**Kick-off: high-torque digital metal servo**

A component supplier wants a high-torque digital metal servo to sell to builders of large model cars and small robots. They will bolt it into bays they already have and use horns they already stock. They will judge it by its data sheet and by how it survives abuse. We plan 3,000 a year. It is a premium product: strength and finish come before cost, but cost is not free.

**Performance, on 11.1 to 14 V straight from a battery**
- Stall torque 4.6 N m (the 46 kg cm class) and 600 deg/s unloaded, both at 14 V.
- Lift and hold 4.6 kg on a 25 mm horn as a lasting load.
- At least 160 degrees of travel, with end stops that bear a full stall.
- Less than 1 degree of play at the horn.
- Survive a one-second stall, and protect itself if the stall goes on.

**Fit**
- The body passes a 40.5 x 20.5 mm cut-out. Four mounting screws sit on 48.5 x 10 mm.
- At most 29 mm below the mounting face, 47 mm high in all, and 60 mm across the mounting points.
- The lead leaves low at one end, where the bay has a channel 10 mm wide and 8 mm deep.
- Horns have the 25-tooth, 5.9 mm spline and an M3 screw.
- The command comes from a receiver with a three-way socket at 2.54 mm pitch.

**Mass and surroundings**
- At most 90 g with its lead.
- Dust, grit and splashed water. No sealing class is claimed.

**Service**
- Users break gears. The gear train must come out with hand tools and without soldering.

We are a precision machining and gear-cutting shop. Teeth must suit the hobs we stock, in modules 0.3, 0.4 and 0.5. We cannot grind a bore under 3 mm.

## Design

## What the ratings ask for

600 deg/s is 100 rpm. On a 25 mm horn, stall pushes with 4.6 / 0.025 = 184 N. The lasting load needs 4.6 x 9.81 x 0.025 = 1.13 N m, a quarter of stall. So teeth, shafts and stops are sized for a short stall, and the motor's heat for the lasting load.

The cut-out fixes the body at 40 x 20 mm. A 17 mm motor leaves 1.5 mm of wall on each side, or 1.1 mm behind a 0.4 mm cooling groove. I specify a coreless one, 20 mm long: 21,000 rpm, 6.3 mN m/A, 2.3 ohm. Its winding is an assumption to agree with the motor maker. The ratio is then about 21,000 / 100 = 210.

## Fitting 207 : 1 into 20 mm of width

| Choice | Taken | Alternative | Why it loses |
|---|---|---|---|
| Motor type | Coreless, brushed | Brushless | Needs six switches, not four, on a board 21 mm long |
| Motor position | Upright beside the sensor | Lying down | Crosswise, 20 mm plus shaft won't fit; lengthwise, it needs a right-angle stage |
| Stages | Four | Three | With 3.3 kept in the last, the others need 7.9 each: a 79-tooth wheel at module 0.3 is 24 mm across |
| Axes | Three, shared | One for each gear, in line | Centres add up to 36.95 mm; with the output wheel's 8.55 mm radius that passes 40 mm |
| Position sensor | On the output | On the motor | Needs homing, and cannot see the gears' play |
| Case | Aluminium | Steel | About 32 g of aluminium becomes 93 g, over the limit for the whole servo |

| Stage | Module | Teeth | Wheel face, mm | Centres, mm |
|---|---|---|---|---|
| 1 | 0.3 | 10 : 48 | 1 | 8.7 |
| 2 | 0.3 | 13 : 45 | 1.2 | 8.7 |
| 3 | 0.4 | 9 : 34 | 2.4 | 8.7 |
| 4 | 0.5 | 10 : 33 | 4.5 | 10.85 |

Gears 1 and 3 share the centre shaft. Gear 2 turns above the motor, as a hat over a tower that houses the motor pinion and carries the far shaft.

At 14 V, with 0.2 ohm for lead, fuses and bridge, the motor draws 14 / 2.5 = 5.6 A. Stall torque is 5.6 x 0.0063 x 207 x 0.63 = 4.6 N m. The gear efficiency of 0.63 is an estimate.

## The last mesh and its shaft

The output wheel works at 8.33 mm radius, so its teeth carry 4.6 / 0.00833 = 552 N, or 615 N along the line of action. I estimate 2,330 MPa on the flanks against 2,400 allowed for case-hardened steel. That margin is smaller than the estimate's error, so the flanks aren't shown to hold: they need a full rating before release, and a wider face if it fails.

The centre shaft spans 10 mm between bushes. With 615 N in the middle and about 225 N from stage 3 near the top, taken as point loads in one direction, the 2.38 mm section sees about 1,270 MPa. Hardened bearing steel yields at about 1,700 MPa, so it takes that. Steel bushes spread the load into the aluminium.

Pinions 1 to 3 are cut separately, and their turned-down teeth are pressed into broached wheels. This lets the hob run out, and the teeth carry the torque. The pinions' 2.4 and 1.5 mm bores are too small for us to grind, so they are reamed and stopped off during case-hardening.

## Holding the output straight

Two 6 x 10 x 2.5 mm ball bearings carry the output, 8.8 mm apart. A lower bearing let into the 2.8 mm deck would leave 0.3 mm under it. I put it inside the output gear instead, over a hollow post through which the sensor's shaft rises.

The mesh sits 2.35 mm above the lower bearing, which takes 615 x 6.45 / 8.8 = 450 N at stall. A one-armed horn can add about 95 N; a stall against an end stop instead brings the total to about 600 N. The static rating is about 230 N, so hard stalls will mark the races. At a stop the upper bearing takes nearly as much. This stays open: both need a higher rating, or plain bushes in their place.

The stop pin stands 5.7 mm off the axis: 4.6 / 0.0057 = 807 N. It meets the cover over 1.55 mm of height and, since the room under the bearing trims the shoulder, about 1.75 mm of width. The shoulder sees 807 / (1.75 x 1.55) = 297 MPa. 6061-T6 yields at about 275 MPa, so a full stall could dent it. The top cover is therefore milled from 7075-T6, which yields at about 500 MPa; the stock costs more.

## Heat, current and water

The lasting current is 1.4 A, which loses 1.4² x 2.3 = 4.5 W. The motor sits in a bored aluminium pocket with heat paste. Stall loses 5.6² x 2.3 = 72 W, which a closed case cannot shed. The controller must fold the current back after a second, and a 2 A resettable fuse in the motor line is meant to back it up. Whether that opens before the winding overheats, yet carries 1.4 A in a warm case, has to be worked out.

A reversal can draw 11 A for some milliseconds. The power plug is therefore an XT30, rated 15 A, not a small 3 A type. The signal pair has its own receiver plug.

A 0.5 mm cord ring lies in a 0.38 mm gland at each seam, squeezed by 24 %. Another ring seals the output shaft. The grommet grips each 1.5 mm wire in a 1.3 mm hole.

## Pieces and how we make them

| Pieces | Material | Process | What it asks of the shape |
|---|---|---|---|
| Middle case, two covers | 6061-T6; top cover 7075-T6 | Milled, anodised | Rooms open to one end; rounded inner corners |
| Output gear, wheel 3, pinions 1 to 3 | 16MnCr5 | Turned, hobbed, case-hardened, ground; wheel 3 also broached | Run-out for the hob |
| Wheels 1 and 2 | 42CrMo4 | Turned, broached, hobbed; 2 hardened | Through bores for the broach |
| Motor pinion | Brass C360 | Turned, hobbed | Plain ends |
| Gear shafts, stop pin | 100Cr6 | Cut from wire, hardened, ground | Round profiles |
| Bushes | 42CrMo4 | Turned, reamed | One thrust face |
| Grommet | NBR | Moulded | Straight wire holes for a comb of pins |
| Insulator | PET | Die cut | Flat |
| Board | FR4 | Four layers, reflowed | Clears the motor |

At 3,000 a year, milling needs no die, and it gives the bearing and shaft seats directly. Motor, sensor, bearings, screws, rings, shim and plugs are bought.

## Wiring below, gears above

The deck separates wiring from gears. Motor and sensor go in from below. The wires are soldered to the board outside the case; then board and grommet go in, the motor's terminals are soldered, and the bottom cover closes. From above come gear 1, shim, gear 2, output gear and gear 3, then the top cover with six screws.

For service, the horn comes off first. Those six screws then free the output gear and gears 1 to 3, which lift off in reverse order; the motor pinion stays, pressed on the soldered motor. The sensor's split tang slides out of its slot in the output gear, so no wire is touched. To free the motor pinion as well, the motor's wires need a plug that bears the 5.6 A of a stall and the brief 11 A of a reversal, so that motor and pinion leave downward as one spare part. Its room under the board, and the stall torque that its resistance costs, have to be worked out.

## Check against the brief

| Target | Verdict |
|---|---|
| 11.1 to 14 V supply | Met: motor made for 14 V, bridge for 30 V |
| 4.6 N m stall | To be tested; reached if the gears' efficiency is 0.63 |
| 600 deg/s | To be tested; 21,000 / 207 = 101 rpm, 608 deg/s before gear drag |
| 4.6 kg at 25 mm, lasting | To be tested; 1.15 N m at the same efficiency, against 1.13, and temperature unproven |
| 160 degrees of travel | Met: 180, with stops at 100 each way |
| Stops bear a stall | To be tested; shoulder at 297 MPa, against about 500 at yield in 7075-T6 |
| Play under 1 degree | About 0.65 estimated; to be tested |
| One-second stall, then protection | To be tested; needs the controller's program, and output bearings that bear a stall |
| Cut-out and screws | Met for the 40 x 20 mm body and the 48.5 x 10 mm pattern; tilting the grommet through the cut-out is to be tested |
| Depth, height, span | Met: 26.3 of 29, 42.6 of 47 and 54.6 of 60 mm |
| Lead channel | Grommet fits, 8.8 mm wide and 5.7 mm out; turning the wires in the last 2.3 mm is to be tested |
| Horn and receiver | Met: 25 teeth on 5.9 mm, M3 thread; three-way plug at 2.54 mm |
| 90 g | Aimed at 73 g; the pieces come nearer 79 g without wires. About 1.1 m of wire adds some 5 g, which makes about 84 g; to be weighed |
| Dust and splash | To be tested |
| Gears out without soldering | Missed for the motor pinion; met for the other gears |
| Stock hobs, no small ground bores | Modules met, small bores reamed. Open: the teeth have a 25 degree pressure angle, and stock hobs are commonly 20; confirm the hobs' angle or recalculate the teeth. The horn spline is milled as 25 vees |
| 3,000 a year, premium cost | Not costed |

Weak spots to mend: overloaded bearings at stall, thin flank margin, and a top seam whose 0.02 mm of play a side can vanish when both parts are at their 0.012 mm limits; it needs over 0.024 mm, or closer limits. Another: a motor pinion that comes out only with the soldered motor.

The model that follows has neither these changes nor the motor's plug yet, and that holds up its release.

design.py (build123d, millimetres) builds the pieces and their assembly, and ends with product, the parts list, where each made piece names the folder of its shop programs. Its other words: bodies: what moves as one, the first standing still; joins: how the copies of a body hold; joints: a tree, each at 0 in the pose drawn; couples: gears, screws, belts and cables; cables: drawn only; order: each copy with the way it comes from, and how far; show: about six seconds of the product at work; yearly: how many are made in a year; spec: the ratings, loads, sizes and flows of such a product; drives: what moves each axis; tools: tool points with their payload; tolerances: datums, sizes and fits that matter, by piece. Part 1 of 2:

FILE: design.py
"""Standard-size 12 V coreless servo, 46 kg cm: a machined case, four steel spur stages and one board."""
import functools
import math

from build123d import *


# Sizes are in the servo's own frame: X along the case with the lead at -X, Z from the bottom face up the output axis.

# Case, outside
LENGTH, WIDTH, HEIGHT, CORNER = 40, 20, 37, 2.25
LOW_SEAM, TOP_SEAM = 3.2, 30.3
SCREW_X, SCREW_Y, MID_SCREW_X = LENGTH / 2 - CORNER, WIDTH / 2 - CORNER, -3
RECESS_R, RECESS_DEPTH, EDGE = 2, 1.7, 0.5
GROOVES, GROOVE_Z, GROOVE_PITCH, GROOVE_W, GROOVE_DEPTH = 6, 7.6, 3.15, 1.6, 0.4
GROOVE_LONG, GROOVE_SHORT, GROOVE_END_R = 15.4, 5.4, 4
TAB_Z, TAB_T, TAB_SPAN, TAB_W, TAB_R, TAB_BLEND_X, TAB_BLEND_R = 26.3, 2.5, 54.6, 18.6, 2, 22, 15
MOUNT_X, MOUNT_Y, MOUNT_D, MOUNT_SLOT = 48.5, 10, 4.5, 2.8  # standard-size servo bay
BOSS_D, BOSS_H, BOSS_EDGE = 14, 1.4, 0.7

# Seams: a lip on one part, a spigot on the other, a cord ring between them
LIP, SPIGOT_PLAY, SPIGOT_FIT, CORD, GLAND_W, GLAND_H = 0.5, 0.02, 0.5, 0.5, 0.38, 0.7
SPIGOT_BAND = 0.012  # plus or minus, on the top cover's spigot and on its lip, which set the shafts' seats in line
LOW_LEDGE, TOP_LEDGE = LOW_SEAM - GLAND_H, TOP_SEAM - SPIGOT_FIT - GLAND_H
LEAD_IN, SMALL_LEAD_IN = 0.3, 0.15

# Gearing: module, teeth of the pinion, teeth of the wheel; 207 : 1 in all
# At stall the last two meshes bear 2300 MPa on their case-hardened flanks, which allow 2400, and 1100 MPa at the roots, half their strength
STAGES = [(0.3, 10, 48), (0.3, 13, 45), (0.4, 9, 34), (0.5, 10, 33)]  # modules of the stock hobs
PINION_SHIFTS, PINION_TIPS = [0.5, 0.7, 0.55, 0.6], [3.84, 4.83, 4.72, 6.46]  # the tips keep a land of a quarter module
PRESSURE_ANGLE, BACKLASH, ROOT_ROUND = 25, 0.01, 0.3  # each pinion's teeth are thinned by BACKLASH
WHEEL_BACKLASH = [0.05, 0.03, BACKLASH, BACKLASH]  # the two fast wheels are thinned more, so that they run free wherever motor and shafts stand
RATIOS = [wheel / pinion for _, pinion, wheel in STAGES]
CENTRES = [8.7, 8.7, 8.7, 10.85]  # each wheel is shifted to suit
OUTPUT_X = -10
CENTRE_X = OUTPUT_X + CENTRES[3]
MOTOR_X = CENTRE_X + CENTRES[0]
STUBS = {1: (4.3, 3.7), 2: (4.2, 3.2), 3: (5.7, 4.7)}  # a pinion's turned-down teeth, and the bore of its wheel
PRESS, LIGHT_PRESS, FLOAT, GEAR_EDGE = 0.02, 0.01, 0.05, 0.1  # the light press is for thin or hardened walls
CENTRE_BORE, FAR_BORE, SHAFT_PLAY = 2.4, 1.5, 0.02  # each shaft's foot is pressed in, so only the gears turn
PINION_BORE = {1: CENTRE_BORE, 2: FAR_BORE, 3: CENTRE_BORE}  # too small to grind: reamed, and stopped off while the teeth take their case
BUSH_D, BUSH_L, BUSH_FLANGE_D, BUSH_FLANGE_T, BUSH_SEAT = 4, 1.5, 4.8, 0.2, 1.6  # steel inserts that spread the shafts' load into the aluminium
SHIM_D, SHIM_BORE, SHIM_T = 4, 1.7, 0.3  # ISO 7089 M1.6

# Heights in the gearbox
DECK, CEILING, COVER_STEP = 24.3, 34.7, 32
WHEEL_Z = {1: 24.6, 2: 25.8, 3: 32, 4: 27.25}
FACE = {1: 1, 2: 1.2, 3: 2.4, 4: 4.5}
HAT_D, HAT_BORE, HAT_H, HAT_TOP = 9.8, 7.6, 5.9, 1.8
MOTOR_PINION_Z, MOTOR_PINION_L = 23.7, 2.2
PINION_Z = {1: DECK + BUSH_FLANGE_T + FLOAT, 2: WHEEL_Z[2] + HAT_H - HAT_TOP - FLOAT, 3: WHEEL_Z[4] - FLOAT}
PINION_TOP = {1: PINION_Z[3] - FLOAT, 2: CEILING - BUSH_FLANGE_T - FLOAT, 3: CEILING - BUSH_FLANGE_T - FLOAT}
STUB_L = {1: FACE[1] + FLOAT, 2: HAT_TOP + FLOAT, 3: FACE[3] + FLOAT}
END_RELIEF_D, END_RELIEF_L = 4.3, 0.25  # on the pinion of gear 1, where it ends under the output wheel's teeth

# Middle case, inside
GEAR_ROOM_W, GEAR_GAP, MID_BOSS_BLEND, MID_SCREW_WAY = 17.7, 0.15, 1.6, 2.4
TOWER_D, TOWER_TOP, TOWER_SEAT = 6.8, PINION_Z[2] - 2 * FLOAT - SHIM_T, 2.6
PINION_ROOM_D, PINION_ROOM_TOP = 4.2, 26.3
POST_SHOULDER_D, POST_BORE = 7.2, 3.8
BAY_L, BAY_W, BAY_R, PILLAR_R = 37, 17.2, 2.2, 1.9
BOARD_LEDGE, LEDGE_X, LEDGE_Y, LEDGE_R, SENSOR_SEAT, MOTOR_SEAT = 10.5, -5, 4.6, 1, 21.5, 22.3
PILOT_HOLE, PILOT_DEPTH = 5.1, 1.2
SHAFT_END_GAP = 0.2
CENTRE_SHAFT_L = CEILING - DECK + 2 * BUSH_SEAT - SHAFT_END_GAP
FAR_SHAFT_L = CEILING + BUSH_SEAT - (TOWER_TOP - TOWER_SEAT) - SHAFT_END_GAP

# Covers, inside
TRAY_L, TRAY_W, TRAY_FLOOR, FOIL_T, FOIL_GAP = 36.4, 16.8, 0.8, 0.2, 0.3
MID_PILLAR_R, SEAL_GLAND_D, SEAL_LIP_D, SEAL_LIP_T, COVER_RELIEF = 1.4, 6.8, 6.2, 0.4, 0.15

BEARING_BORE, BEARING_D, BEARING_W, INNER_RING_D, OUTER_RING_BORE, BALL_D, BALLS = 6, 10, 2.5, 7.2, 8.8, 1.2, 10
BEARING_SEAT, JOURNAL_D = BEARING_D - 0.01, BEARING_BORE - 0.01  # N7 holds the outer rings; the inner rings slide on g6
LOW_BEARING_Z, COLLAR_D, GEAR_RELIEF, SHOULDER_D, SHOULDER_BLEND = 25.9, 11.8, 0.3, 6.8, 0.5
SHOULDER_TOP = CEILING - 2 * FLOAT  # end float, so that the cover doesn't clamp the bearings
SPLINE_TEETH, SPLINE_D, SPLINE_ROOT, SPLINE_L, SPLINE_TOP, SPLINE_RUN_OUT = 25, 5.9, 5.25, 4.4, 42.6, 0.8  # 25T servo horn
HORN_SCREW, HORN_THREAD, HORN_R = 3, 5.5, 25
TANG_SLOT_W, TANG_SLOT_L, TANG_SLOT_DEPTH = 2, 5, 2.2
TANG_W, TANG_L, TANG_SLIT = 2.06, 5, 0.6  # the split tang springs against the slot with 3 N a side, so the sensor has no backlash
STOP_PIN_D, STOP_PIN_L, STOP_PIN_R, STOP_PIN_SEAT, STOP_TRACK_W = 2.2, 4.6, 5.7, 2.8, 2.4  # hardened and pressed in; 810 N at stall
STOP_NOSE_D, STOP_NOSE_L = 1.6, 0.9  # reaches to under the cover, so that the pin can't work out
TRAVEL, HARD_STOP = 90, 100  # each way from neutral

# Motor, sensor and board
MOTOR_D, MOTOR_PLAY, MOTOR_L, MOTOR_SHAFT, MOTOR_HOLES, MOTOR_THREAD = 17, 0.04, 20, 1.5, 12, 2.6
PILOT_D, PILOT_H, MOTOR_LUG, MOTOR_LUG_H, BRUSH_CAP_D, BRUSH_CAP_H = 5, 1, (-3.5, 3), 1, 16.2, 0.5
SENSOR_W, SENSOR_H, SENSOR_HOLES, SENSOR_EAR_W, SENSOR_EAR_T, SENSOR_SHAFT = 10, 4.5, 13.4, 3.3, 1, 3.5
SENSOR_LUG_PITCH, LUG_H = 2, 1.5
BOARD_T, BOARD_GAP, BOARD_END, BOARD_SCREWS = 1, 0.3, 3, [(0, -6.3), (0, 6.3)]
LEAD_PADS = [(-12.4, y) for y in (-3.6, -1.2, 1.2, 3.6)]  # signal, signal return, battery minus, battery plus
MOTOR_PADS = [(-1, -3), (-1, 3)]
SENSOR_PADS = [(-17, y) for y in (-2, 0, 2)]  # ground, wiper, 5 V
POWER_HOLE, SENSOR_HOLE = 0.9, 0.6  # for the wires' cores

# Grommet and lead
WIRE_D, MOTOR_WIRE_D, SENSOR_WIRE_D = 1.5, 1, 0.7
SENSOR_LOOP_X = -2.5  # the sensor's wires are 35 long and lie in a loop, so that the board is wired outside the case
WIRE_PITCH, WIRE_HOLE = 1.6, 1.3  # each hole grips and seals its wire
WIRE_Y = [(k - 1.5) * WIRE_PITCH for k in range(4)]
NECK_W, NECK_H, NECK_PLAY = 7.4, 2.8, 0.3
BEAD_W, BEAD_H = 8.4, 4.1  # as moulded; the notch and the cover squeeze it by 12 and 15 %
WIRE_Z = LOW_SEAM + NECK_H / 2
FLANGE_W, FLANGE_H, FLANGE_T, FLANGE_R, INNER_FLANGE_T = 8.8, 4.2, 1.4, 0.6, 1
NOSE_W, NOSE_H, NOSE_L, NOSE_R, NOSE_DRAFT, NOSE_BLEND = 7.4, 3, 4, 1.4, 1, 0.25
SIGNAL_PLUG, SIGNAL_PITCH, POWER_PLUG, POWER_PITCH = (7.9, 14, 2.7), 2.54, (10.2, 13.7, 5.2), 5  # JR receiver plug and XT30
TWIST, COIL_X, COIL_Y, COIL_R, COIL_RISE, PLUG_Y, PLUG_SPREAD = 28, -68, 21, 16.8, 3.6, -10, 5.2  # the slack lies in a coil

# Screws. Threads: size -> (pitch, tap drill, clearance hole)
THREAD = {1.6: (0.35, 1.25, 1.8), 2: (0.4, 1.6, 2.1), 3: (0.5, 2.5, 3.4)}
CASE_SCREW, HEAD_D, HEAD_H, HEAD_KEY, HEAD_ROUND, SOCKET_RIM = 2, 3.5, 1.5, 1.5, 0.4, 1.8
BOTTOM_SCREW_L, CORNER_SCREW_L, MID_SCREW_L, SMALL_SCREW, SMALL_SCREW_L = 6, 10, 14, 1.6, 4
THREAD_SPARE, DRILL_SPARE = 0.8, 3  # thread beyond the tip in mm, drill beyond the thread in pitches
CORNER_SCREWS = [(sx * SCREW_X, sy * SCREW_Y) for sx, sy in ((-1, -1), (1, -1), (1, 1), (-1, 1))]
MID_SCREWS = [(MID_SCREW_X, -SCREW_Y), (MID_SCREW_X, SCREW_Y)]
MOTOR_SCREWS = [(MOTOR_X, -MOTOR_HOLES / 2), (MOTOR_X, MOTOR_HOLES / 2)]
SENSOR_SCREWS = [(OUTPUT_X, -SENSOR_HOLES / 2), (OUTPUT_X, SENSOR_HOLES / 2)]
MOUNT_HOLES = [(sx * MOUNT_X / 2, sy * MOUNT_Y / 2) for sx, sy in ((-1, 1), (-1, -1), (1, -1), (1, 1))]
TOP_SEAT = HEIGHT - RECESS_DEPTH
# Blind threads in the middle case: places, size, mouth, end of the thread
BOTTOM_THREADS = (CORNER_SCREWS, CASE_SCREW, LOW_LEDGE, RECESS_DEPTH + BOTTOM_SCREW_L + THREAD_SPARE)
BOARD_THREADS = (BOARD_SCREWS, SMALL_SCREW, BOARD_LEDGE, BOARD_LEDGE - BOARD_T + SMALL_SCREW_L + THREAD_SPARE)
CORNER_THREADS = (CORNER_SCREWS, CASE_SCREW, TOP_LEDGE, TOP_SEAT - CORNER_SCREW_L - THREAD_SPARE)
MID_THREADS = (MID_SCREWS, CASE_SCREW, DECK, TOP_SEAT - MID_SCREW_L - THREAD_SPARE)

ON_BASE = (Align.CENTER, Align.CENTER, Align.MIN)
CUT = Mode.SUBTRACT


# ---------------------------------------------------------------- shared features

def polar(radius, degrees):
    return radius * math.cos(math.radians(degrees)), radius * math.sin(math.radians(degrees))


def layer(sketch, bottom, top):
    """The sketch, extruded between two heights."""
    with BuildPart() as part:
        extrude(Pos(0, 0, bottom) * sketch, top - bottom, dir=(0, 0, 1))
    return part.part


def turned(*profile):
    """A body of revolution about Z through (diameter, height) points."""
    with BuildPart() as part:
        with BuildSketch(Plane.XZ):
            with BuildLine():
                Polyline([(d / 2, z) for d, z in profile], close=True)
            make_face()
        revolve(axis=Axis.Z)
    return part.part


def bore(d, mouth, floor, lead_in=0.0):
    """The room of a flat-bottomed hole, with a chamfer at its mouth."""
    way = math.copysign(1, floor - mouth)
    rim = [(d + 2 * lead_in, mouth), (d, mouth + way * lead_in)] if lead_in else [(d, mouth)]
    return turned((0, mouth), *rim, (d, floor), (0, floor))


def drill_depth(size, mouth, end):
    """The height of the drill's point under a blind thread."""
    pitch, core, _ = THREAD[size]
    return end + math.copysign(DRILL_SPARE * pitch + core / 2 / math.tan(math.radians(70)), end - mouth)


def blind_thread(size, mouth, end):
    pitch, core, _ = THREAD[size]
    full = end + math.copysign(DRILL_SPARE * pitch, end - mouth)
    return turned((0, mouth), (size, mouth), (size, end), (core, end), (core, full), (0, drill_depth(size, mouth, end)))


def outline(inset=0.0):
    """The case seen along the output axis."""
    with BuildSketch() as sketch:
        RectangleRounded(LENGTH - 2 * inset, WIDTH - 2 * inset, CORNER - inset)
    return sketch.sketch


def stadium(length, width):
    with BuildSketch() as sketch:
        SlotOverall(length, width)
    return sketch.sketch


def recesses(mid):
    """Pockets for the screw heads, open to the sides."""
    with BuildSketch() as sketch:
        for x, y in CORNER_SCREWS:
            with Locations((x + math.copysign(RECESS_R, x), y + math.copysign(RECESS_R, y))):
                RectangleRounded(4 * RECESS_R, 4 * RECESS_R, RECESS_R)
        for x, y in MID_SCREWS if mid else []:
            with Locations((x, y + math.copysign(RECESS_R, y))):
                SlotOverall(4 * RECESS_R, 2 * RECESS_R, rotation=90)
    return sketch.sketch


def cover_face(mid):
    with BuildSketch() as sketch:
        add(outline())
        add(recesses(mid), mode=CUT)
    return sketch.sketch


# ---------------------------------------------------------------- gear teeth

def wheel_shift(stage):
    """The shift with which a wheel meshes at its centre distance."""
    module, pinion, wheel = STAGES[stage - 1]
    angle, teeth = math.radians(PRESSURE_ANGLE), (pinion + wheel) / 2
    working = math.acos(module * teeth * math.cos(angle) / CENTRES[stage - 1])
    return round((math.tan(working) - working - math.tan(angle) + angle) * teeth / math.tan(angle) - PINION_SHIFTS[stage - 1], 3)


def wheel_tip(stage):
    module, _, teeth = STAGES[stage - 1]
    return round(module * (teeth + 2 + 2 * wheel_shift(stage)), 2)


def pinion_tip(stage):
    return PINION_TIPS[stage - 1]


def toothed(module, teeth, shift, tip, thinned=BACKLASH):
    """An involute outline with round roots, and one tooth on +X."""
    angle, pitch = math.radians(PRESSURE_ANGLE), module * teeth / 2
    base, root = pitch * math.cos(angle), pitch + module * (shift - 1.25)
    thickness = module * (math.pi / 2 + 2 * shift * math.tan(angle)) - thinned

    def half(radius):
        roll = math.acos(min(1, base / radius))
        return math.degrees(thickness / 2 / pitch + math.tan(angle) - angle - math.tan(roll) + roll)

    foot, step = max(base, root + ROOT_ROUND * module), 360 / teeth
    radii = [foot + (tip / 2 - foot) * (k / 4) ** 1.5 for k in range(5)]
    with BuildSketch() as sketch:
        with BuildLine():
            for a in (k * step for k in range(teeth)):
                Spline([polar(r, a - half(r)) for r in radii])
                RadiusArc(polar(tip / 2, a - half(tip / 2)), polar(tip / 2, a + half(tip / 2)), -tip / 2)
                Spline([polar(r, a + half(r)) for r in reversed(radii)])
                ThreePointArc(polar(foot, a + half(foot)), polar(root, a + step / 2), polar(foot, a + step - half(foot)))
        make_face()
    return sketch.sketch


def wheel_teeth(stage):
    module, _, teeth = STAGES[stage - 1]
    return toothed(module, teeth, wheel_shift(stage), wheel_tip(stage), WHEEL_BACKLASH[stage - 1])


def pinion_teeth(stage):
    module, teeth, _ = STAGES[stage - 1]
    return toothed(module, teeth, PINION_SHIFTS[stage - 1], pinion_tip(stage))


def splined_bore(gear):
    """The bore of a wheel, with a broached notch for each tooth of its pinion; the flanks carry the torque."""
    module, teeth, _ = STAGES[gear]
    stub, hole = STUBS[gear]
    with BuildSketch() as sketch:
        add(toothed(module, teeth, PINION_SHIFTS[gear], stub - LIGHT_PRESS, BACKLASH + LIGHT_PRESS))
        Circle(hole / 2)
    return sketch.sketch


# ---------------------------------------------------------------- case

def tab_outline():
    with BuildSketch() as sketch:
        side = [(TAB_SPAN / 2, TAB_W / 2), (TAB_BLEND_X, TAB_W / 2), (SCREW_X, WIDTH / 2)]
        side += [(-x, y) for x, y in reversed(side)]
        Polygon(*side, *[(-x, -y) for x, y in side], align=None)
        fillet([v for v in sketch.vertices() if math.isclose(abs(v.X), TAB_BLEND_X)], TAB_BLEND_R)
        fillet([v for v in sketch.vertices() if math.isclose(abs(v.X), TAB_SPAN / 2)], TAB_R)
    return sketch.sketch


def mount_slots():
    with BuildSketch() as sketch:
        for x, y in MOUNT_HOLES:
            with Locations(Location((x, y), 0 if x > 0 else 180)):
                Circle(MOUNT_D / 2)
                Rectangle(MOUNT_D, MOUNT_SLOT, align=(Align.MIN, Align.CENTER))
    return sketch.sketch


GROOVE_RUN_OUT = math.sqrt(GROOVE_DEPTH * (2 * GROOVE_END_R - GROOVE_DEPTH))


def groove():
    """A cooling groove round one end: long on one side, short on the other."""
    x, y, r = LENGTH / 2 - GROOVE_DEPTH, WIDTH / 2 - GROOVE_DEPTH, CORNER - GROOVE_DEPTH
    start, end = (LENGTH / 2 - GROOVE_LONG, -WIDTH / 2), (LENGTH / 2 - GROOVE_SHORT, WIDTH / 2)
    with BuildSketch() as sketch:
        with BuildLine():
            RadiusArc(start, (start[0] + GROOVE_RUN_OUT, -y), GROOVE_END_R)
            FilletPolyline((start[0] + GROOVE_RUN_OUT, -y), (x, -y), (x, y), (end[0] + GROOVE_RUN_OUT, y), radius=r)
            RadiusArc((end[0] + GROOVE_RUN_OUT, y), end, GROOVE_END_R)
            Polyline(end, (end[0], WIDTH), (LENGTH, WIDTH), (LENGTH, -WIDTH), (start[0], -WIDTH), start)
        make_face()
    return sketch.sketch


def bay():
    """The room under the board, between the four screw pillars."""
    with BuildSketch() as sketch:
        Rectangle(BAY_L, BAY_W)
        with Locations(CORNER_SCREWS):
            Circle(PILLAR_R, mode=CUT)
        fillet(sketch.vertices(), BAY_R)
    return sketch.sketch


def sensor_room():
    """The room over the board, between the two ledges that carry it."""
    with BuildSketch() as sketch:
        add(bay())
        with Locations((LEDGE_X, LEDGE_Y)):
            Rectangle(LENGTH, WIDTH, align=(Align.MIN, Align.MIN), mode=CUT)
        with Locations((LEDGE_X, -LEDGE_Y)):
            Rectangle(LENGTH, WIDTH, align=(Align.MIN, Align.MAX), mode=CUT)
        with Locations((MOTOR_X, 0)):
            Rectangle(LENGTH, WIDTH, align=(Align.MIN, Align.CENTER), mode=CUT)
        fillet([v for v in sketch.vertices() if math.isclose(v.X, LEDGE_X) and abs(v.Y) > LEDGE_Y + 1], BAY_R)
        fillet([v for v in sketch.vertices() if math.isclose(v.X, LEDGE_X) and math.isclose(abs(v.Y), LEDGE_Y)], LEDGE_R)
    return sketch.sketch


def gear_room():
    """The room over the deck, with a boss under each mid screw, cut back for gear 1 and the output wheel."""
    with BuildSketch() as sketch:
        SlotCenterToCenter(-2 * OUTPUT_X, GEAR_ROOM_W)
        with Locations(MID_SCREWS):
            Circle(PILLAR_R, mode=CUT)
        fillet([v for v in sketch.vertices() if abs(v.X - MID_SCREW_X) < PILLAR_R and math.isclose(abs(v.Y), GEAR_ROOM_W / 2)], MID_BOSS_BLEND)
        with Locations((CENTRE_X, 0)):
            Circle(wheel_tip(1) / 2 + GEAR_GAP)
        with Locations((OUTPUT_X, 0)):
            Circle(wheel_tip(4) / 2 + GEAR_GAP)
    return sketch.sketch


def mid_screw_ways():
    """The mid screws pass their bosses in slots, since a hole would leave a sliver beside gear 1."""
    with BuildSketch() as sketch:
        with Locations([(x, y - math.copysign(PILLAR_R / 2, y)) for x, y in MID_SCREWS]):
            SlotCenterToCenter(PILLAR_R, MID_SCREW_WAY, rotation=90)
    return sketch.sketch


def rebate(ledge, seam):
    """The room inside a lip, with a lead-in for the ring."""
    with BuildPart() as part:
        add(layer(outline(LIP), ledge, seam))
        extrude(Pos(0, 0, seam - SMALL_LEAD_IN) * outline(LIP), SMALL_LEAD_IN, taper=-45)
    return part.part


def beside_gear_1(x, d):
    """A round post on the deck, cut back so that gear 1 drops past it."""
    with BuildSketch() as sketch:
        with Locations((x, 0)):
            Circle(d / 2)
        with Locations((CENTRE_X, 0)):
            Circle(wheel_tip(1) / 2 + GEAR_GAP, mode=CUT)
    return sketch.sketch


POST_TOP = LOW_BEARING_Z + BEARING_W - 2 * FLOAT


def make_middle_case():
    with BuildPart() as part:
        add(layer(outline(), LOW_SEAM, TOP_SEAM))
        add(layer(outline(LIP + GLAND_W), LOW_LEDGE, LOW_SEAM))
        add(layer(tab_outline(), TAB_Z, TAB_Z + TAB_T))
        add(layer(mount_slots(), TAB_Z, TAB_Z + TAB_T), mode=CUT)
        cut = layer(groove(), 0, GROOVE_W)
        with Locations([Location((0, 0, GROOVE_Z + k * GROOVE_PITCH), (0, 0, turn)) for k in range(GROOVES) for turn in (0, 180)]):
            add(cut, mode=CUT)
        # gear deck, with the tower over the motor pinion and the post for the lower bearing
        add(rebate(TOP_LEDGE, TOP_SEAM), mode=CUT)
        add(layer(gear_room(), DECK, TOP_LEDGE), mode=CUT)
        add(layer(beside_gear_1(MOTOR_X, TOWER_D), DECK, TOWER_TOP))
        add(layer(beside_gear_1(OUTPUT_X, POST_SHOULDER_D), DECK, LOW_BEARING_Z))
        with Locations((OUTPUT_X, 0)):
            add(turned((0, LOW_BEARING_Z), (JOURNAL_D, LOW_BEARING_Z), (JOURNAL_D, POST_TOP - LEAD_IN), (JOURNAL_D - 2 * LEAD_IN, POST_TOP), (0, POST_TOP)))
        with Locations((CENTRE_X, 0)):
            add(bore(BUSH_D, DECK, DECK - BUSH_SEAT, SMALL_LEAD_IN), mode=CUT)
        # rooms for board, sensor and motor
        add(layer(bay(), LOW_LEDGE, BOARD_LEDGE), mode=CUT)
        add(layer(sensor_room(), BOARD_LEDGE, SENSOR_SEAT), mode=CUT)
        with Locations((MOTOR_X, 0)):
            add(bore(MOTOR_D, BOARD_LEDGE, MOTOR_SEAT), mode=CUT)
            add(bore(PILOT_HOLE, MOTOR_SEAT, MOTOR_SEAT + PILOT_DEPTH), mode=CUT)
            add(bore(PINION_ROOM_D, MOTOR_SEAT, PINION_ROOM_TOP), mode=CUT)
            add(bore(FAR_BORE, TOWER_TOP, TOWER_TOP - TOWER_SEAT, GEAR_EDGE), mode=CUT)
        with Locations((OUTPUT_X, 0)):
            add(bore(PILOT_HOLE, SENSOR_SEAT, SENSOR_SEAT + PILOT_DEPTH), mode=CUT)
            add(bore(POST_BORE, SENSOR_SEAT, POST_TOP), mode=CUT)
        # notch for the grommet
        with Locations((-LENGTH / 2, 0, LOW_LEDGE)):
            Box(2 * (LENGTH - BAY_L), NECK_W, GLAND_H + NECK_H, align=ON_BASE, mode=CUT)
        # screw holes
        for places, size, mouth, end in (BOTTOM_THREADS, BOARD_THREADS, CORNER_THREADS, MID_THREADS):
            with Locations(places):
                add(blind_thread(size, mouth, end), mode=CUT)
        add(layer(mid_screw_ways(), DECK, TOP_LEDGE), mode=CUT)
        with Locations(SENSOR_SCREWS):
            add(bore(SMALL_SCREW, SENSOR_SEAT, DECK), mode=CUT)
        with Locations(MOTOR_SCREWS):
            add(bore(THREAD[SMALL_SCREW][2], MOTOR_SEAT, DECK), mode=CUT)
    return part.part


def cover_room():
    """The top cover's room round the wheels, with a pillar for each mid screw."""
    width = wheel_tip(4) + 2 * GEAR_GAP
    with BuildSketch() as sketch:
        SlotCenterToCenter(-2 * OUTPUT_X, width)
        with Locations(MID_SCREWS):
            Circle(MID_PILLAR_R, mode=CUT)
        fillet([v for v in sketch.vertices() if abs(v.X - MID_SCREW_X) < 2 and math.isclose(abs(v.Y), width / 2)], BAY_R)
    return sketch.sketch


def cover_upper_room():
    """Higher up: gear 3, the pinion of gear 2, and the stop pin's track, whose ends are the hard stops."""
    reach = HARD_STOP - math.degrees((STOP_TRACK_W - STOP_PIN_D) / 2 / STOP_PIN_R)
    with BuildSketch() as sketch:
        with Locations(((CENTRE_X + MOTOR_X) / 2, 0)):
            SlotCenterToCenter(MOTOR_X - CENTRE_X, wheel_tip(3) + 2 * GEAR_GAP)
        with Locations((OUTPUT_X, 0)):
            Circle(BEARING_D / 2 + FLOAT)
            SlotArc(Edge.make_circle(STOP_PIN_R, start_angle=180 - reach, end_angle=180 + reach), STOP_TRACK_W)
        fillet([v for v in sketch.vertices() if math.isclose(math.hypot(v.X - OUTPUT_X, v.Y), BEARING_D / 2 + FLOAT, abs_tol=1e-4)], FLOAT)
    return sketch.sketch


BOSS_TOP = HEIGHT + BOSS_H


def make_top_cover():
    with BuildPart() as part:
        add(layer(outline(), TOP_SEAM, TOP_SEAT))
        add(layer(cover_face(mid=True), TOP_SEAT, HEIGHT))
        chamfer(part.edges().group_by(Axis.Z)[-1], EDGE)
        with Locations((OUTPUT_X, 0)):
            add(turned((0, HEIGHT), (BOSS_D, HEIGHT), (BOSS_D, BOSS_TOP - BOSS_EDGE), (BOSS_D - 2 * BOSS_EDGE, BOSS_TOP), (0, BOSS_TOP)))
        # spigot, with a step for the ring
        add(layer(outline(LIP + SPIGOT_PLAY), TOP_LEDGE + GLAND_H, TOP_SEAM))
        add(layer(outline(LIP + GLAND_W), TOP_LEDGE, TOP_LEDGE + GLAND_H))
        # gear rooms and seats
        add(layer(cover_room(), TOP_LEDGE, COVER_STEP), mode=CUT)
        add(layer(cover_upper_room(), COVER_STEP, CEILING), mode=CUT)
        with Locations((OUTPUT_X, 0)):
            add(bore(BEARING_D + 2 * FLOAT, CEILING, CEILING + LEAD_IN), mode=CUT)  # starts the bearing square
            add(bore(BEARING_SEAT, CEILING, CEILING + BEARING_W), mode=CUT)
            add(bore(OUTER_RING_BORE, CEILING, CEILING + BEARING_W + COVER_RELIEF), mode=CUT)
            add(bore(SEAL_GLAND_D, CEILING, BOSS_TOP - SEAL_LIP_T), mode=CUT)
            add(bore(SEAL_LIP_D, CEILING, BOSS_TOP), mode=CUT)
        with Locations((CENTRE_X, 0), (MOTOR_X, 0)):
            add(bore(BUSH_D, CEILING, CEILING + BUSH_SEAT, SMALL_LEAD_IN), mode=CUT)
        with Locations(CORNER_SCREWS + MID_SCREWS):
            add(bore(THREAD[CASE_SCREW][2], TOP_LEDGE, TOP_SEAT), mode=CUT)
    return part.part


def make_bottom_cover():
    with BuildPart() as part:
        add(layer(outline(), RECESS_DEPTH, LOW_SEAM))
        add(layer(cover_face(mid=False), 0, RECESS_DEPTH))
        chamfer(part.edges().group_by(Axis.Z)[0], EDGE)
        # rebate for the ring, and a tray for the motor's terminals
        add(rebate(LOW_LEDGE, LOW_SEAM), mode=CUT)
        add(layer(stadium(TRAY_L, TRAY_W), TRAY_FLOOR, LOW_LEDGE), mode=CUT)
        with Locations(CORNER_SCREWS):
            add(bore(THREAD[CASE_SCREW][2], RECESS_DEPTH, LOW_LEDGE), mode=CUT)
    return part.part


def foil_outline():
    return stadium(TRAY_L - 2 * FOIL_GAP, TRAY_W - 2 * FOIL_GAP)


def make_insulator():
    with BuildPart() as part:
        extrude(foil_outline(), FOIL_T)
    return part.part


def wire_holes():
    with BuildSketch() as sketch:
        with Locations([(y, 0) for y in WIRE_Y]):
            Circle(WIRE_HOLE / 2)
    return sketch.sketch


def make_grommet():
    """Its origin is on the case's end face, between the middle wires; Z runs outward."""
    wall, nose_z = (LENGTH - BAY_L) / 2, NECK_PLAY + FLANGE_T
    with BuildPart() as part:
        with BuildSketch(Plane.XY.offset(NECK_PLAY)):
            RectangleRounded(FLANGE_W, FLANGE_H, FLANGE_R)
        extrude(amount=FLANGE_T)
        fillet(part.edges().filter_by(Plane.XY), FLANGE_R / 2)
        with BuildSketch(Plane.XY.offset(nose_z)):
            RectangleRounded(NOSE_W, NOSE_H, NOSE_R)
        extrude(amount=NOSE_L, taper=NOSE_DRAFT)
        fillet(part.edges().group_by(Axis.Z)[-1], FLANGE_R / 3)
        fillet(part.faces().filter_by(Plane.XY).sort_by(Axis.Z)[-2].inner_wires()[0].edges(), NOSE_BLEND)
        # neck, inner flange, and a bead that seals the notch and carries the case ring across it
        with Locations((0, 0, -wall)):
            Box(NECK_W, NECK_H, wall + NECK_PLAY, align=ON_BASE)
        with Locations((0, -GLAND_H / 2, -wall)):
            Box(BEAD_W, BEAD_H, wall - LIP - GLAND_W, align=ON_BASE)
        with BuildSketch(Plane.XY.offset(-wall)):
            RectangleRounded(FLANGE_W, NECK_H + 2 * GLAND_H, FLANGE_R)
        extrude(amount=-INNER_FLANGE_T)
        extrude(wire_holes(), 2 * NOSE_L, both=True, mode=CUT)
    return part.part


# ---------------------------------------------------------------- gear train

def make_motor_pinion():
    with BuildPart() as part:
        extrude(pinion_teeth(1), MOTOR_PINION_L)
        add(bore(MOTOR_SHAFT - PRESS, 0, MOTOR_PINION_L, GEAR_EDGE), mode=CUT)
    return part.part


def pinion_length(gear):
    return PINION_TOP[gear] - PINION_Z[gear]


def make_pinion(gear):
    """The pinion of gear 1, 2 or 3, stub upward; the stub's turned-down teeth drive into the wheel."""
    length, tip, stub = pinion_length(gear), pinion_tip(gear + 1), STUBS[gear][0]
    shoulder = length - STUB_L[gear]
    with BuildPart() as part:
        extrude(pinion_teeth(gear + 1), length)
        add(turned((tip + 1, shoulder), (stub, shoulder), (stub, length - GEAR_EDGE), (stub - 2 * GEAR_EDGE, length), (tip + 1, length)), mode=CUT)
        add(bore(PINION_BORE[gear], 0, length), mode=CUT)
    return part.part


def make_pinion_1():
    """Its free end is turned down, so that it clears the output wheel at the top of its float."""
    outside = pinion_tip(2) + 1
    with BuildPart() as part:
        add(make_pinion(1))
        add(turned((END_RELIEF_D, 0), (outside, 0), (outside, END_RELIEF_L), (END_RELIEF_D, END_RELIEF_L)), mode=CUT)
    return part.part


def make_pinion_2():
    return make_pinion(2)


def make_pinion_3():
    return make_pinion(3)


def make_flat_wheel(gear):
    with BuildPart() as part:
        extrude(wheel_teeth(gear), FACE[gear])
        extrude(splined_bore(gear), FACE[gear], dir=(0, 0, 1), mode=CUT)
    return part.part


def make_wheel_1():
    return make_flat_wheel(1)


def make_wheel_2():
    """A hat that covers the tower: teeth on the brim, pinion in the crown."""
    with BuildPart() as part:
        extrude(wheel_teeth(2), FACE[2])
        add(turned((0, FACE[2]), (HAT_D, FACE[2]), (HAT_D, HAT_H - LEAD_IN), (HAT_D - 2 * LEAD_IN, HAT_H), (0, HAT_H)))
        add(bore(HAT_BORE, 0, HAT_H - HAT_TOP, LEAD_IN), mode=CUT)
        extrude(splined_bore(2), HAT_H, dir=(0, 0, 1), mode=CUT)
    return part.part


def make_wheel_3():
    return make_flat_wheel(3)


WHEEL_TOP, JOURNAL_TOP = WHEEL_Z[4] + FACE[4], SPLINE_TOP - SPLINE_L
TANG_SLOT_Z = LOW_BEARING_Z + BEARING_W + GEAR_RELIEF
TURN_4 = 180


def make_output_gear():
    """Heights as in the case; a tooth stands behind the stop pin."""
    with BuildPart() as part:
        add(layer(Rot(0, 0, TURN_4) * wheel_teeth(4), WHEEL_Z[4], WHEEL_TOP))
        add(turned((0, LOW_BEARING_Z), (COLLAR_D, LOW_BEARING_Z), (COLLAR_D, WHEEL_Z[4]), (0, WHEEL_Z[4])))
        add(turned((0, WHEEL_TOP), (SHOULDER_D, WHEEL_TOP), (SHOULDER_D, SHOULDER_TOP), (JOURNAL_D, SHOULDER_TOP), (JOURNAL_D, JOURNAL_TOP - SMALL_LEAD_IN),
                   (SPLINE_D, JOURNAL_TOP), (SPLINE_D, SPLINE_TOP - LEAD_IN), (SPLINE_D - 2 * LEAD_IN, SPLINE_TOP), (0, SPLINE_TOP)))
        fillet([e for e in part.edges().filter_by(GeomType.CIRCLE) if math.isclose(e.radius, SHOULDER_D / 2) and math.isclose(e.arc_center.Z, WHEEL_TOP)], SHOULDER_BLEND)
        # spline: 90 degree vees that run out above the seal
        with BuildPart(mode=Mode.PRIVATE) as vee:
            for z, root in ((JOURNAL_TOP + FLOAT, BEARING_BORE / 2), (JOURNAL_TOP + SPLINE_RUN_OUT, SPLINE_ROOT / 2), (SPLINE_TOP + 1, SPLINE_ROOT / 2)):
                with BuildSketch(Plane.XY.offset(z)):
                    Polygon((root, 0), (root + 0.5, -0.5), (root + 0.5, 0.5), align=None)
            loft(ruled=True)
        with PolarLocations(0, SPLINE_TEETH):
            add(vee.part, mode=CUT)
        add(blind_thread(HORN_SCREW, SPLINE_TOP, SPLINE_TOP - HORN_THREAD), mode=CUT)
        add(bore(HORN_SCREW, SPLINE_TOP, SPLINE_TOP - 1, LEAD_IN), mode=CUT)
        # seat of the lower bearing, slot for the sensor's tang, hole for the stop pin
        add(bore(BEARING_SEAT, LOW_BEARING_Z, LOW_BEARING_Z + BEARING_W, SMALL_LEAD_IN), mode=CUT)
        add(bore(OUTER_RING_BORE, LOW_BEARING_Z, TANG_SLOT_Z), mode=CUT)
        add(layer(stadium(TANG_SLOT_L, TANG_SLOT_W), TANG_SLOT_Z, TANG_SLOT_Z + TANG_SLOT_DEPTH), mode=CUT)
        chamfer(part.faces().filter_by(Plane.XY).filter_by_position(Axis.Z, TANG_SLOT_Z - FLOAT, TANG_SLOT_Z + FLOAT)[0].inner_wires()[0].edges(), LEAD_IN)
        with Locations((-STOP_PIN_R, 0)):
            add(bore(STOP_PIN_D, WHEEL_TOP, WHEEL_TOP - STOP_PIN_SEAT, GEAR_EDGE), mode=CUT)
    return part.part


def shaft_profile(hole, length, foot):
    """(diameter, height) along a gear shaft: the foot is pressed into its hole, and the gears run on the rest."""
    tight, free, edge = hole + LIGHT_PRESS, hole - SHAFT_PLAY, SMALL_LEAD_IN
    return [(tight - 2 * edge, 0), (tight, edge), (tight, foot - GEAR_EDGE), (free, foot), (free, length - edge), (free - 2 * edge, length)]


CENTRE_SHAFT = shaft_profile(CENTRE_BORE, CENTRE_SHAFT_L, BUSH_SEAT + BUSH_FLANGE_T)
FAR_SHAFT = shaft_profile(FAR_BORE, FAR_SHAFT_L, TOWER_SEAT)
STOP_PIN = [(STOP_PIN_D - 2 * GEAR_EDGE, 0), (STOP_PIN_D + LIGHT_PRESS, GEAR_EDGE), (STOP_PIN_D + LIGHT_PRESS, STOP_PIN_L), (STOP_NOSE_D, STOP_PIN_L + STOP_NOSE_L)]


def make_pin(profile):
    with BuildPart() as part:
        add(turned((0, 0), *profile, (0, profile[-1][1])))
    return part.part


def make_centre_shaft():
    return make_pin(CENTRE_SHAFT)


def make_far_shaft():
    return make_pin(FAR_SHAFT)


def make_stop_pin():
    return make_pin(STOP_PIN)


def make_bush(hole):
    """The flange stands on z = 0; its face takes the gears' end thrust."""
    d = BUSH_D + PRESS
    with BuildPart() as part:
        add(turned((0, -BUSH_L), (d - 2 * SMALL_LEAD_IN, -BUSH_L), (d, SMALL_LEAD_IN - BUSH_L), (d, 0), (BUSH_FLANGE_D, 0), (BUSH_FLANGE_D, BUSH_FLANGE_T), (0, BUSH_FLANGE_T)))
        add(bore(hole, BUSH_FLANGE_T, -BUSH_L, GEAR_EDGE), mode=CUT)
    return part.part


def make_centre_bush():
    return make_bush(CENTRE_BORE)


def make_far_bush():
    return make_bush(FAR_BORE)


def board_outline():
    with BuildSketch() as sketch:
        add(bay())
        offset(amount=-BOARD_GAP)
        with Locations((BOARD_END, 0)):
            Rectangle(LENGTH, WIDTH, align=(Align.MIN, Align.CENTER), mode=CUT)
        with Locations((MOTOR_X, 0)):
            Circle(MOTOR_D / 2 + BOARD_GAP, mode=CUT)
    return sketch.sketch


def make_board():
    with BuildPart() as part:
        extrude(board_outline(), BOARD_T, dir=(0, 0, 1))
        with Locations(BOARD_SCREWS):
            add(bore(THREAD[SMALL_SCREW][2], 0, BOARD_T), mode=CUT)
        with Locations(LEAD_PADS + MOTOR_PADS):
            add(bore(POWER_HOLE, 0, BOARD_T), mode=CUT)
        with Locations(SENSOR_PADS):
            add(bore(SENSOR_HOLE, 0, BOARD_T), mode=CUT)
    return part.part


# ---------------------------------------------------------------- bought parts

def make_cap_screw(length):
    with BuildPart() as part:
        add(turned((0, -length), (CASE_SCREW - 0.5, -length), (CASE_SCREW, 0.25 - length), (CASE_SCREW, 0), (HEAD_D, 0), (HEAD_D, HEAD_H), (0, HEAD_H)))
        fillet(part.edges().filter_by(GeomType.CIRCLE).sort_by(Axis.Z)[-1], HEAD_ROUND)
        with BuildSketch(Plane.XY.offset(HEAD_H)):
            RegularPolygon(HEAD_KEY / 2, 6, major_radius=False)
        extrude(amount=-1.1, mode=CUT)
        add(turned((0, HEAD_H), (SOCKET_RIM, HEAD_H), (0, HEAD_H - SOCKET_RIM / 2)), mode=CUT)
    return part.part


def make_pan_screw():
    with BuildPart() as part:
        add(turned((0, -SMALL_SCREW_L), (1.2, -SMALL_SCREW_L), (SMALL_SCREW, 0.2 - SMALL_SCREW_L), (SMALL_SCREW, 0), (3.2, 0), (3.2, 1.3), (0, 1.3)))
        fillet(part.edges().filter_by(GeomType.CIRCLE).sort_by(Axis.Z)[-1], 0.7)
        with BuildSketch(Plane.XY.offset(1.3)):
            Rectangle(1.6, 0.4)
            Rectangle(0.4, 1.6)
        extrude(amount=-0.8, mode=CUT)
    return part.part


def make_shim():
    with BuildPart() as part:
        Cylinder(SHIM_D / 2, SHIM_T, align=ON_BASE)
        Hole(SHIM_BORE / 2)
    return part.part


BALL_CIRCLE = (INNER_RING_D + OUTER_RING_BORE) / 4


def make_inner_ring():
    with BuildPart() as part:
        Cylinder(INNER_RING_D / 2, BEARING_W, align=ON_BASE)
        Hole(BEARING_BORE / 2)
        with Locations((0, 0, BEARING_W / 2)):
            Torus(BALL_CIRCLE, BALL_D / 2 + 0.01, mode=CUT)
    return part.part


def make_outer_ring():  # balls and cage are drawn as one with it
    with BuildPart() as part:
        Cylinder(BEARING_D / 2, BEARING_W, align=ON_BASE)
        Hole(OUTER_RING_BORE / 2)
        with Locations((0, 0, BEARING_W / 2)):
            add(turned((2 * BALL_CIRCLE - 0.5, -0.1), (2 * BALL_CIRCLE + 0.5, -0.1), (2 * BALL_CIRCLE + 0.5, 0.1), (2 * BALL_CIRCLE - 0.5, 0.1)))
            with PolarLocations(BALL_CIRCLE, BALLS, start_angle=180 / BALLS):
                Sphere(BALL_D / 2)
    return part.part


def make_motor_can():
    """Steel can, inner magnet and brush cap; the front face is z = 0."""
    d, shaft = MOTOR_D - MOTOR_PLAY, MOTOR_SHAFT + 0.04
    with BuildPart() as part:
        add(turned((shaft, PILOT_H), (PILOT_D - LEAD_IN, PILOT_H), (PILOT_D, PILOT_H - SMALL_LEAD_IN), (PILOT_D, 0), (d - 2 * LEAD_IN, 0), (d, -LEAD_IN),
                   (d, BRUSH_CAP_H - MOTOR_L), (BRUSH_CAP_D, BRUSH_CAP_H - MOTOR_L), (BRUSH_CAP_D, -MOTOR_L),
                   (6, -MOTOR_L), (6, -MOTOR_L - 0.8), (shaft, -MOTOR_L - 0.8), (shaft, -18.5), (15, -18.5), (15, -3.2), (12.2, -3.2), (12.2, -14.8), (shaft, -14.8)))
        with Locations((0, -MOTOR_HOLES / 2), (0, MOTOR_HOLES / 2)):
            add(bore(SMALL_SCREW, 0, -MOTOR_THREAD), mode=CUT)
        with Locations([(MOTOR_LUG[0], side * MOTOR_LUG[1], -MOTOR_L - MOTOR_LUG_H) for side in (-1, 1)]):
            Box(0.4, 1.5, MOTOR_LUG_H, align=ON_BASE)
    return part.part


def make_motor_rotor():
    """Shaft, commutator, hub and the self-supporting copper cup."""
    top, end = MOTOR_PINION_Z + MOTOR_PINION_L - MOTOR_SEAT, -MOTOR_L - 0.6
    with BuildPart() as part:
        add(turned((0, top), (MOTOR_SHAFT - LEAD_IN, top), (MOTOR_SHAFT, top - SMALL_LEAD_IN), (MOTOR_SHAFT, -14.9), (4, -14.9), (4, -15.3), (12.8, -15.3), (12.8, -3.7),
                   (14.4, -3.7), (14.4, -16.6), (3, -16.6), (3, -18.4), (MOTOR_SHAFT, -18.4), (MOTOR_SHAFT, end), (0, end)))
    return part.part


def make_sensor_body():
    """The face that lies on the deck is z = 0."""
    with BuildPart() as part:
        with BuildSketch():
            RectangleRounded(SENSOR_W, SENSOR_W, 1)
        extrude(amount=-SENSOR_H)
        with BuildSketch():
            SlotCenterToCenter(SENSOR_HOLES, SENSOR_EAR_W, rotation=90)
            with Locations((0, -SENSOR_HOLES / 2), (0, SENSOR_HOLES / 2)):
                Circle(THREAD[SMALL_SCREW][2] / 2, mode=CUT)
        extrude(amount=-SENSOR_EAR_T)
        add(turned((0, 0), (PILOT_D, 0), (PILOT_D, PILOT_H - SMALL_LEAD_IN), (PILOT_D - LEAD_IN, PILOT_H), (0, PILOT_H)))
        with Locations([(-SENSOR_W / 2, k * SENSOR_LUG_PITCH, -SENSOR_H) for k in (-1, 0, 1)]):
            Box(2 * LUG_H, 1, 0.3, align=ON_BASE)
        add(bore(SENSOR_SHAFT + 0.06, PILOT_H, -2), mode=CUT)
        add(bore(8.4, -1.5, -3.3), mode=CUT)
    return part.part

def make_sensor_shaft():
    """Wiper disc, shaft, and the split tang that the output gear turns, drawn as wide as it is when free."""
    top = TANG_SLOT_Z + TANG_SLOT_DEPTH - GEAR_RELIEF - SENSOR_SEAT
    with BuildPart() as part:
        add(turned((0, -3.25), (8, -3.25), (8, -1.55), (SENSOR_SHAFT, -1.55), (SENSOR_SHAFT, top), (0, top)))
        with Locations([(0, side * (TANG_W + SENSOR_SHAFT) / 2, top - TANG_L) for side in (-1, 1)]):
            Box(SENSOR_SHAFT, SENSOR_SHAFT, TANG_L, align=ON_BASE, mode=CUT)
        chamfer(part.edges().group_by(Axis.Z)[-1], LEAD_IN)
        with Locations((0, 0, top - TANG_L)):
            Box(2 * SENSOR_SHAFT, TANG_SLIT, TANG_L, align=ON_BASE, mode=CUT)
    return part.part


def make_case_ring():  # as it lies in its gland
    with BuildPart() as part:
        path = outline(LIP + GLAND_W / 2).wire()
        with BuildSketch(Plane(path @ 0, z_dir=path % 0)):
            Circle(CORD / 2)
        sweep(path=path)
    return part.part


def make_shaft_ring():
    with BuildPart() as part:
        Torus((BEARING_BORE + SEAL_GLAND_D) / 4, CORD / 2)
    return part.part


def make_signal_plug():
    """It lies on z = 0; the wires enter at y = 0, and two chamfered edges key it."""
    width, length, thick = SIGNAL_PLUG
    with BuildPart() as part:
        Box(width, length, thick, align=(Align.CENTER, Align.MIN, Align.MIN))
        chamfer(part.edges().filter_by(Axis.Y).group_by(Axis.Z)[-1], 0.5)
        for y, side, depth in ((0, WIRE_D + 0.2, 3), (length, 1, 6)):
            with Locations([(k * SIGNAL_PITCH, y, thick / 2) for k in (-1, 0, 1)]):
                Box(side, 2 * depth, side, mode=CUT)
    return part.part


def make_power_plug():
    """It lies on z = 0; the wires enter at y = 0, and a shroud with one chamfered side keys its two pins."""
    width, length, thick = POWER_PLUG
    pins = [(side * POWER_PITCH / 2, 0) for side in (-1, 1)]
    back = Plane.XZ.shift_origin((0, 0, thick / 2))
    with BuildPart() as part:
        with BuildSketch(back) as section:
            Rectangle(width, thick)
            chamfer(section.vertices().group_by(Axis.X)[0], 1.4)
        extrude(amount=-length)
        with BuildSketch(back.offset(-length)):
            add(section.sketch_local)
            offset(amount=-0.5)
            with Locations(pins):
                Circle(1, mode=CUT)
        extrude(amount=6, mode=CUT)
        with BuildSketch(back):
            with Locations(pins):
                Circle(WIRE_D / 2 + 0.1)
        extrude(amount=-3, mode=CUT)
    return part.part


# ---------------------------------------------------------------- placing

LYING = Location((0, 0, WIDTH / 2), (-90, 0, 0))
AXIS = [0, 1, 0]


def place(x=0.0, y=0.0, z=0.0, turn=0.0, over=False):
    return LYING * Pos(x, y, z) * Rot(0, 0, turn) * Rot(180 if over else 0, 0, 0)


def spot(x, y, z):
    return [x, z, WIDTH / 2 - y]


def way(x, y, z):
    return [x, z, -y]


def meshing(stage, wheel_turn, toward):
    """How a stage's pinion stands, so that its teeth fall into the gaps of a wheel that sees it in the direction given."""
    _, pinion, wheel = STAGES[stage - 1]
    return ((180 - wheel * (wheel_turn - toward)) / pinion + toward + 180) % (360 / pinion)


TURN_3 = meshing(4, TURN_4, 0)
TURN_2 = meshing(3, TURN_3, 0)
TURN_1 = meshing(2, TURN_2, 180)
TURN_MOTOR = meshing(1, TURN_1, 0)

NOSE_X = -LENGTH / 2 - NECK_PLAY - FLANGE_T - NOSE_L
SIGNAL_PLUG_X, POWER_PLUG_X = COIL_X + COIL_R - PLUG_SPREAD, COIL_X + COIL_R + PLUG_SPREAD
PLUG_PINS = [(SIGNAL_PLUG_X - SIGNAL_PITCH, PLUG_Y, SIGNAL_PLUG[2] / 2), (SIGNAL_PLUG_X + SIGNAL_PITCH, PLUG_Y, SIGNAL_PLUG[2] / 2),
             (POWER_PLUG_X - POWER_PITCH / 2, PLUG_Y, POWER_PLUG[2] / 2), (POWER_PLUG_X + POWER_PITCH / 2, PLUG_Y, POWER_PLUG[2] / 2)]


@functools.cache
def lead_line():
    """The middle of the lead: it droops from the grommet, and lies in a coil."""
    droop = [spot(NOSE_X, 0, WIRE_Z), (-33, 3.7, 7.7), (-41, 3.4, 4.7), (-53, 3.6, 2.2)]
    coil = [Vector(COIL_X, COIL_Y, WIRE_D + 0.1 + COIL_RISE * a / 360) + Vector(polar(COIL_R, -90 - a)) for a in range(0, 631, 45)]
    return Edge.make_spline([Vector(p) for p in (*droop, *coil, (COIL_X + COIL_R, 4, 6.2), (COIL_X + COIL_R, PLUG_Y, WIRE_D))], [Vector(-1, -0.05, -0.15), Vector(0, -1, 0)])


def lead_wire(k):
    """Wire k, from its pad through the grommet to its plug; the signal pair, 0 and 1, is twisted."""
    line, y = lead_line(), WIRE_Y[k]
    turns = round(line.length / TWIST)

    def ease(t):
        t = min(max(t, 0), 1)
        return t * t * (3 - 2 * t)

    def at(u):
        flat = (line % u).cross(Vector(0, 0, 1)).normalized()
        up, roll = flat.cross(line % u), math.pi / 2 * ease((u * line.length - 12) / 30)
        across, behind = up * math.cos(roll) + flat * math.sin(roll), flat * math.cos(roll) - up * math.sin(roll)
        angle = 2 * math.pi * turns * u
        off = across * WIRE_PITCH + (across * math.cos(angle) + behind * math.sin(angle)) * (0.5 - k) * WIRE_PITCH if k < 2 else across * -y
        last = ease(1 - (1 - u) * line.length / 20)
        return line @ u + off * (1 - last) + (Vector(PLUG_PINS[k]) - line @ 1) * last

    steps = 4 * turns
    outside = [["case", list(at(n / steps)), list((at((n + 0.1) / steps) - at((n - 0.1) / steps)).normalized())] for n in range(1, steps)]
    return [["case", spot(*LEAD_PADS[k], BOARD_LEDGE - BOARD_T), way(0, 0, -1)],
            ["case", spot(-BAY_L / 2 + INNER_FLANGE_T, y, WIRE_Z), way(-1, 0, 0)],
            ["case", spot(NOSE_X, y, WIRE_Z), way(-1, 0, 0)],
            *outside,
            ["case", list(PLUG_PINS[k]), [0, -1, 0]]]


def motor_wire(side):
    x, y = MOTOR_PADS[side > 0]
    low, bend = MOTOR_SEAT - MOTOR_L - MOTOR_LUG_H / 2 - 0.1, 3.3
    return [["case", spot(x, y, BOARD_LEDGE - BOARD_T), way(0, 0, -1)],
            ["case", spot(x, y, low + bend), way(0, 0, -1)],
            ["case", spot(x + bend, y, low), way(1, 0, 0)],
            ["case", spot(MOTOR_X + MOTOR_LUG[0] - 0.2, side * MOTOR_LUG[1], low), way(1, 0, 0)]]


def sensor_wire(k):
    """From its pad over the board, and back under the potentiometer to its lug."""
    (x, y), bend, high = SENSOR_PADS[k], 3 * SENSOR_WIRE_D, SENSOR_SEAT - SENSOR_H - SENSOR_WIRE_D / 2
    return [["case", spot(x, y, BOARD_LEDGE), way(0, 0, 1)],
            ["case", spot(x + bend, y, BOARD_LEDGE + bend), way(1, 0, 0)],
            ["case", spot(SENSOR_LOOP_X, y, high - 2 * bend), way(1, 0, 0)],
            ["case", spot(SENSOR_LOOP_X + bend, y, high - bend), way(0, 0, 1)],
            ["case", spot(SENSOR_LOOP_X, y, high), way(-1, 0, 0)],
            ["case", spot(OUTPUT_X - SENSOR_W / 2 - LUG_H / 2, (k - 1) * SENSOR_LUG_PITCH, high), way(-1, 0, 0)]]


if __name__ == "__main__":
    centre_bush, inner_ring, outer_ring = make_centre_bush(), make_inner_ring(), make_outer_ring()
    case_ring, pan_screw = make_case_ring(), make_pan_screw()
    bottom_screw, corner_screw, mid_screw = make_cap_screw(BOTTOM_SCREW_L), make_cap_screw(CORNER_SCREW_L), make_cap_screw(MID_SCREW_L)
    assembly = Compound(children=[
        place() * make_middle_case(),  # Middle case-1
        place() * make_top_cover(),  # Top cover-1
        place() * make_bottom_cover(),  # Bottom cover-1
        *[place(x, y, RECESS_DEPTH, over=True) * bottom_screw for x, y in CORNER_SCREWS],  # Bottom screw
        *[place(x, y, TOP_SEAT) * corner_screw for x, y in CORNER_SCREWS],  # Corner screw
        *[place(x, y, TOP_SEAT) * mid_screw for x, y in MID_SCREWS],  # Mid screw
        place(-LENGTH / 2, 0, WIRE_Z) * Rot(0, -90, 0) * Rot(0, 0, -90) * make_grommet(),  # Grommet-1
        *[place(z=z + GLAND_H / 2) * case_ring for z in (LOW_LEDGE, TOP_LEDGE)],  # Case ring
        place(OUTPUT_X, z=BOSS_TOP - SEAL_LIP_T - CORD / 2 - FLOAT) * make_shaft_ring(),  # Shaft ring-1
        place(z=TRAY_FLOOR) * make_insulator(),  # Insulator-1
        place(MOTOR_X, z=MOTOR_SEAT) * make_motor_can(),  # Motor can-1
        place(MOTOR_X, z=MOTOR_SEAT) * make_motor_rotor(),  # Motor rotor-1
        place(MOTOR_X, z=MOTOR_PINION_Z, turn=TURN_MOTOR) * make_motor_pinion(),  # Motor pinion-1
        place(CENTRE_X, z=WHEEL_Z[1], turn=TURN_1) * make_wheel_1(),  # Gear 1 wheel-1
        place(CENTRE_X, z=PINION_TOP[1], turn=TURN_1, over=True) * make_pinion_1(),  # Gear 1 pinion-1
        place(MOTOR_X, z=WHEEL_Z[2], turn=TURN_2) * make_wheel_2(),  # Gear 2 wheel-1
        place(MOTOR_X, z=PINION_TOP[2], turn=TURN_2, over=True) * make_pinion_2(),  # Gear 2 pinion-1
        place(CENTRE_X, z=WHEEL_Z[3], turn=TURN_3) * make_wheel_3(),  # Gear 3 wheel-1
        place(CENTRE_X, z=PINION_Z[3], turn=TURN_3) * make_pinion_3(),  # Gear 3 pinion-1
        place(OUTPUT_X) * make_output_gear(),  # Output gear-1
        place(OUTPUT_X - STOP_PIN_R, z=WHEEL_TOP - STOP_PIN_SEAT) * make_stop_pin(),  # Stop pin-1
        place(CENTRE_X, z=DECK - BUSH_SEAT) * make_centre_shaft(),  # Centre shaft-1
        place(MOTOR_X, z=TOWER_TOP - TOWER_SEAT) * make_far_shaft(),  # Far shaft-1
        place(CENTRE_X, z=DECK) * centre_bush,  # Centre bush-1
        place(CENTRE_X, z=CEILING, over=True) * centre_bush,  # Centre bush-2
        place(MOTOR_X, z=CEILING, over=True) * make_far_bush(),  # Far bush-1
        place(MOTOR_X, z=TOWER_TOP) * make_shim(),  # Thrust shim-1
        *[place(OUTPUT_X, z=z) * inner_ring for z in (LOW_BEARING_Z, CEILING)],  # Bearing inner ring
        *[place(OUTPUT_X, z=z) * outer_ring for z in (LOW_BEARING_Z, CEILING)],  # Bearing outer ring
        place(OUTPUT_X, z=SENSOR_SEAT) * make_sensor_body(),  # Potentiometer body-1
        place(OUTPUT_X, z=SENSOR_SEAT) * make_sensor_shaft(),  # Potentiometer shaft-1
        place(z=BOARD_LEDGE - BOARD_T) * make_board(),  # Board-1
        *[place(x, y, DECK) * pan_screw for x, y in MOTOR_SCREWS],  # Pan screw
        *[place(x, y, SENSOR_SEAT - SENSOR_EAR_T, over=True) * pan_screw for x, y in SENSOR_SCREWS],  # Pan screw
        *[place(x, y, BOARD_LEDGE - BOARD_T, over=True) * pan_screw for x, y in BOARD_SCREWS],  # Pan screw
        Pos(SIGNAL_PLUG_X, PLUG_Y) * Rot(0, 0, 180) * make_signal_plug(),  # Signal plug-1
        Pos(POWER_PLUG_X, PLUG_Y) * Rot(0, 0, 180) * make_power_plug(),  # Power plug-1
    ])


def made(folder, material, finish):
    return {"folder": folder, "material": material, "finish": finish}


def cap_screw(length):
    return {"bought": f"socket cap screw M2x{length}, class 10.9, low head 3.5 x 1.5, with locking patch and a sealing coat under the head", "material": "steel", "finish": "blackened steel",
            "threads": [{"male": True, "d": CASE_SCREW, "pitch": THREAD[CASE_SCREW][0], "from": [0, 0, 0], "to": [0, 0, -length]}]}


def hinge(name, x):
    return {"name": name, "type": "hinge", "on": "case", "moves": name, "at": spot(x, 0, WHEEL_Z[4]), "axis": AXIS}


def put(copies, side, travel=45):
    """From the top (1) or from the bottom (-1)."""
    return {"put": copies, "from": way(0, 0, side), "travel": travel}


def some(name, *numbers):
    return [f"{name}-{n}" for n in numbers]
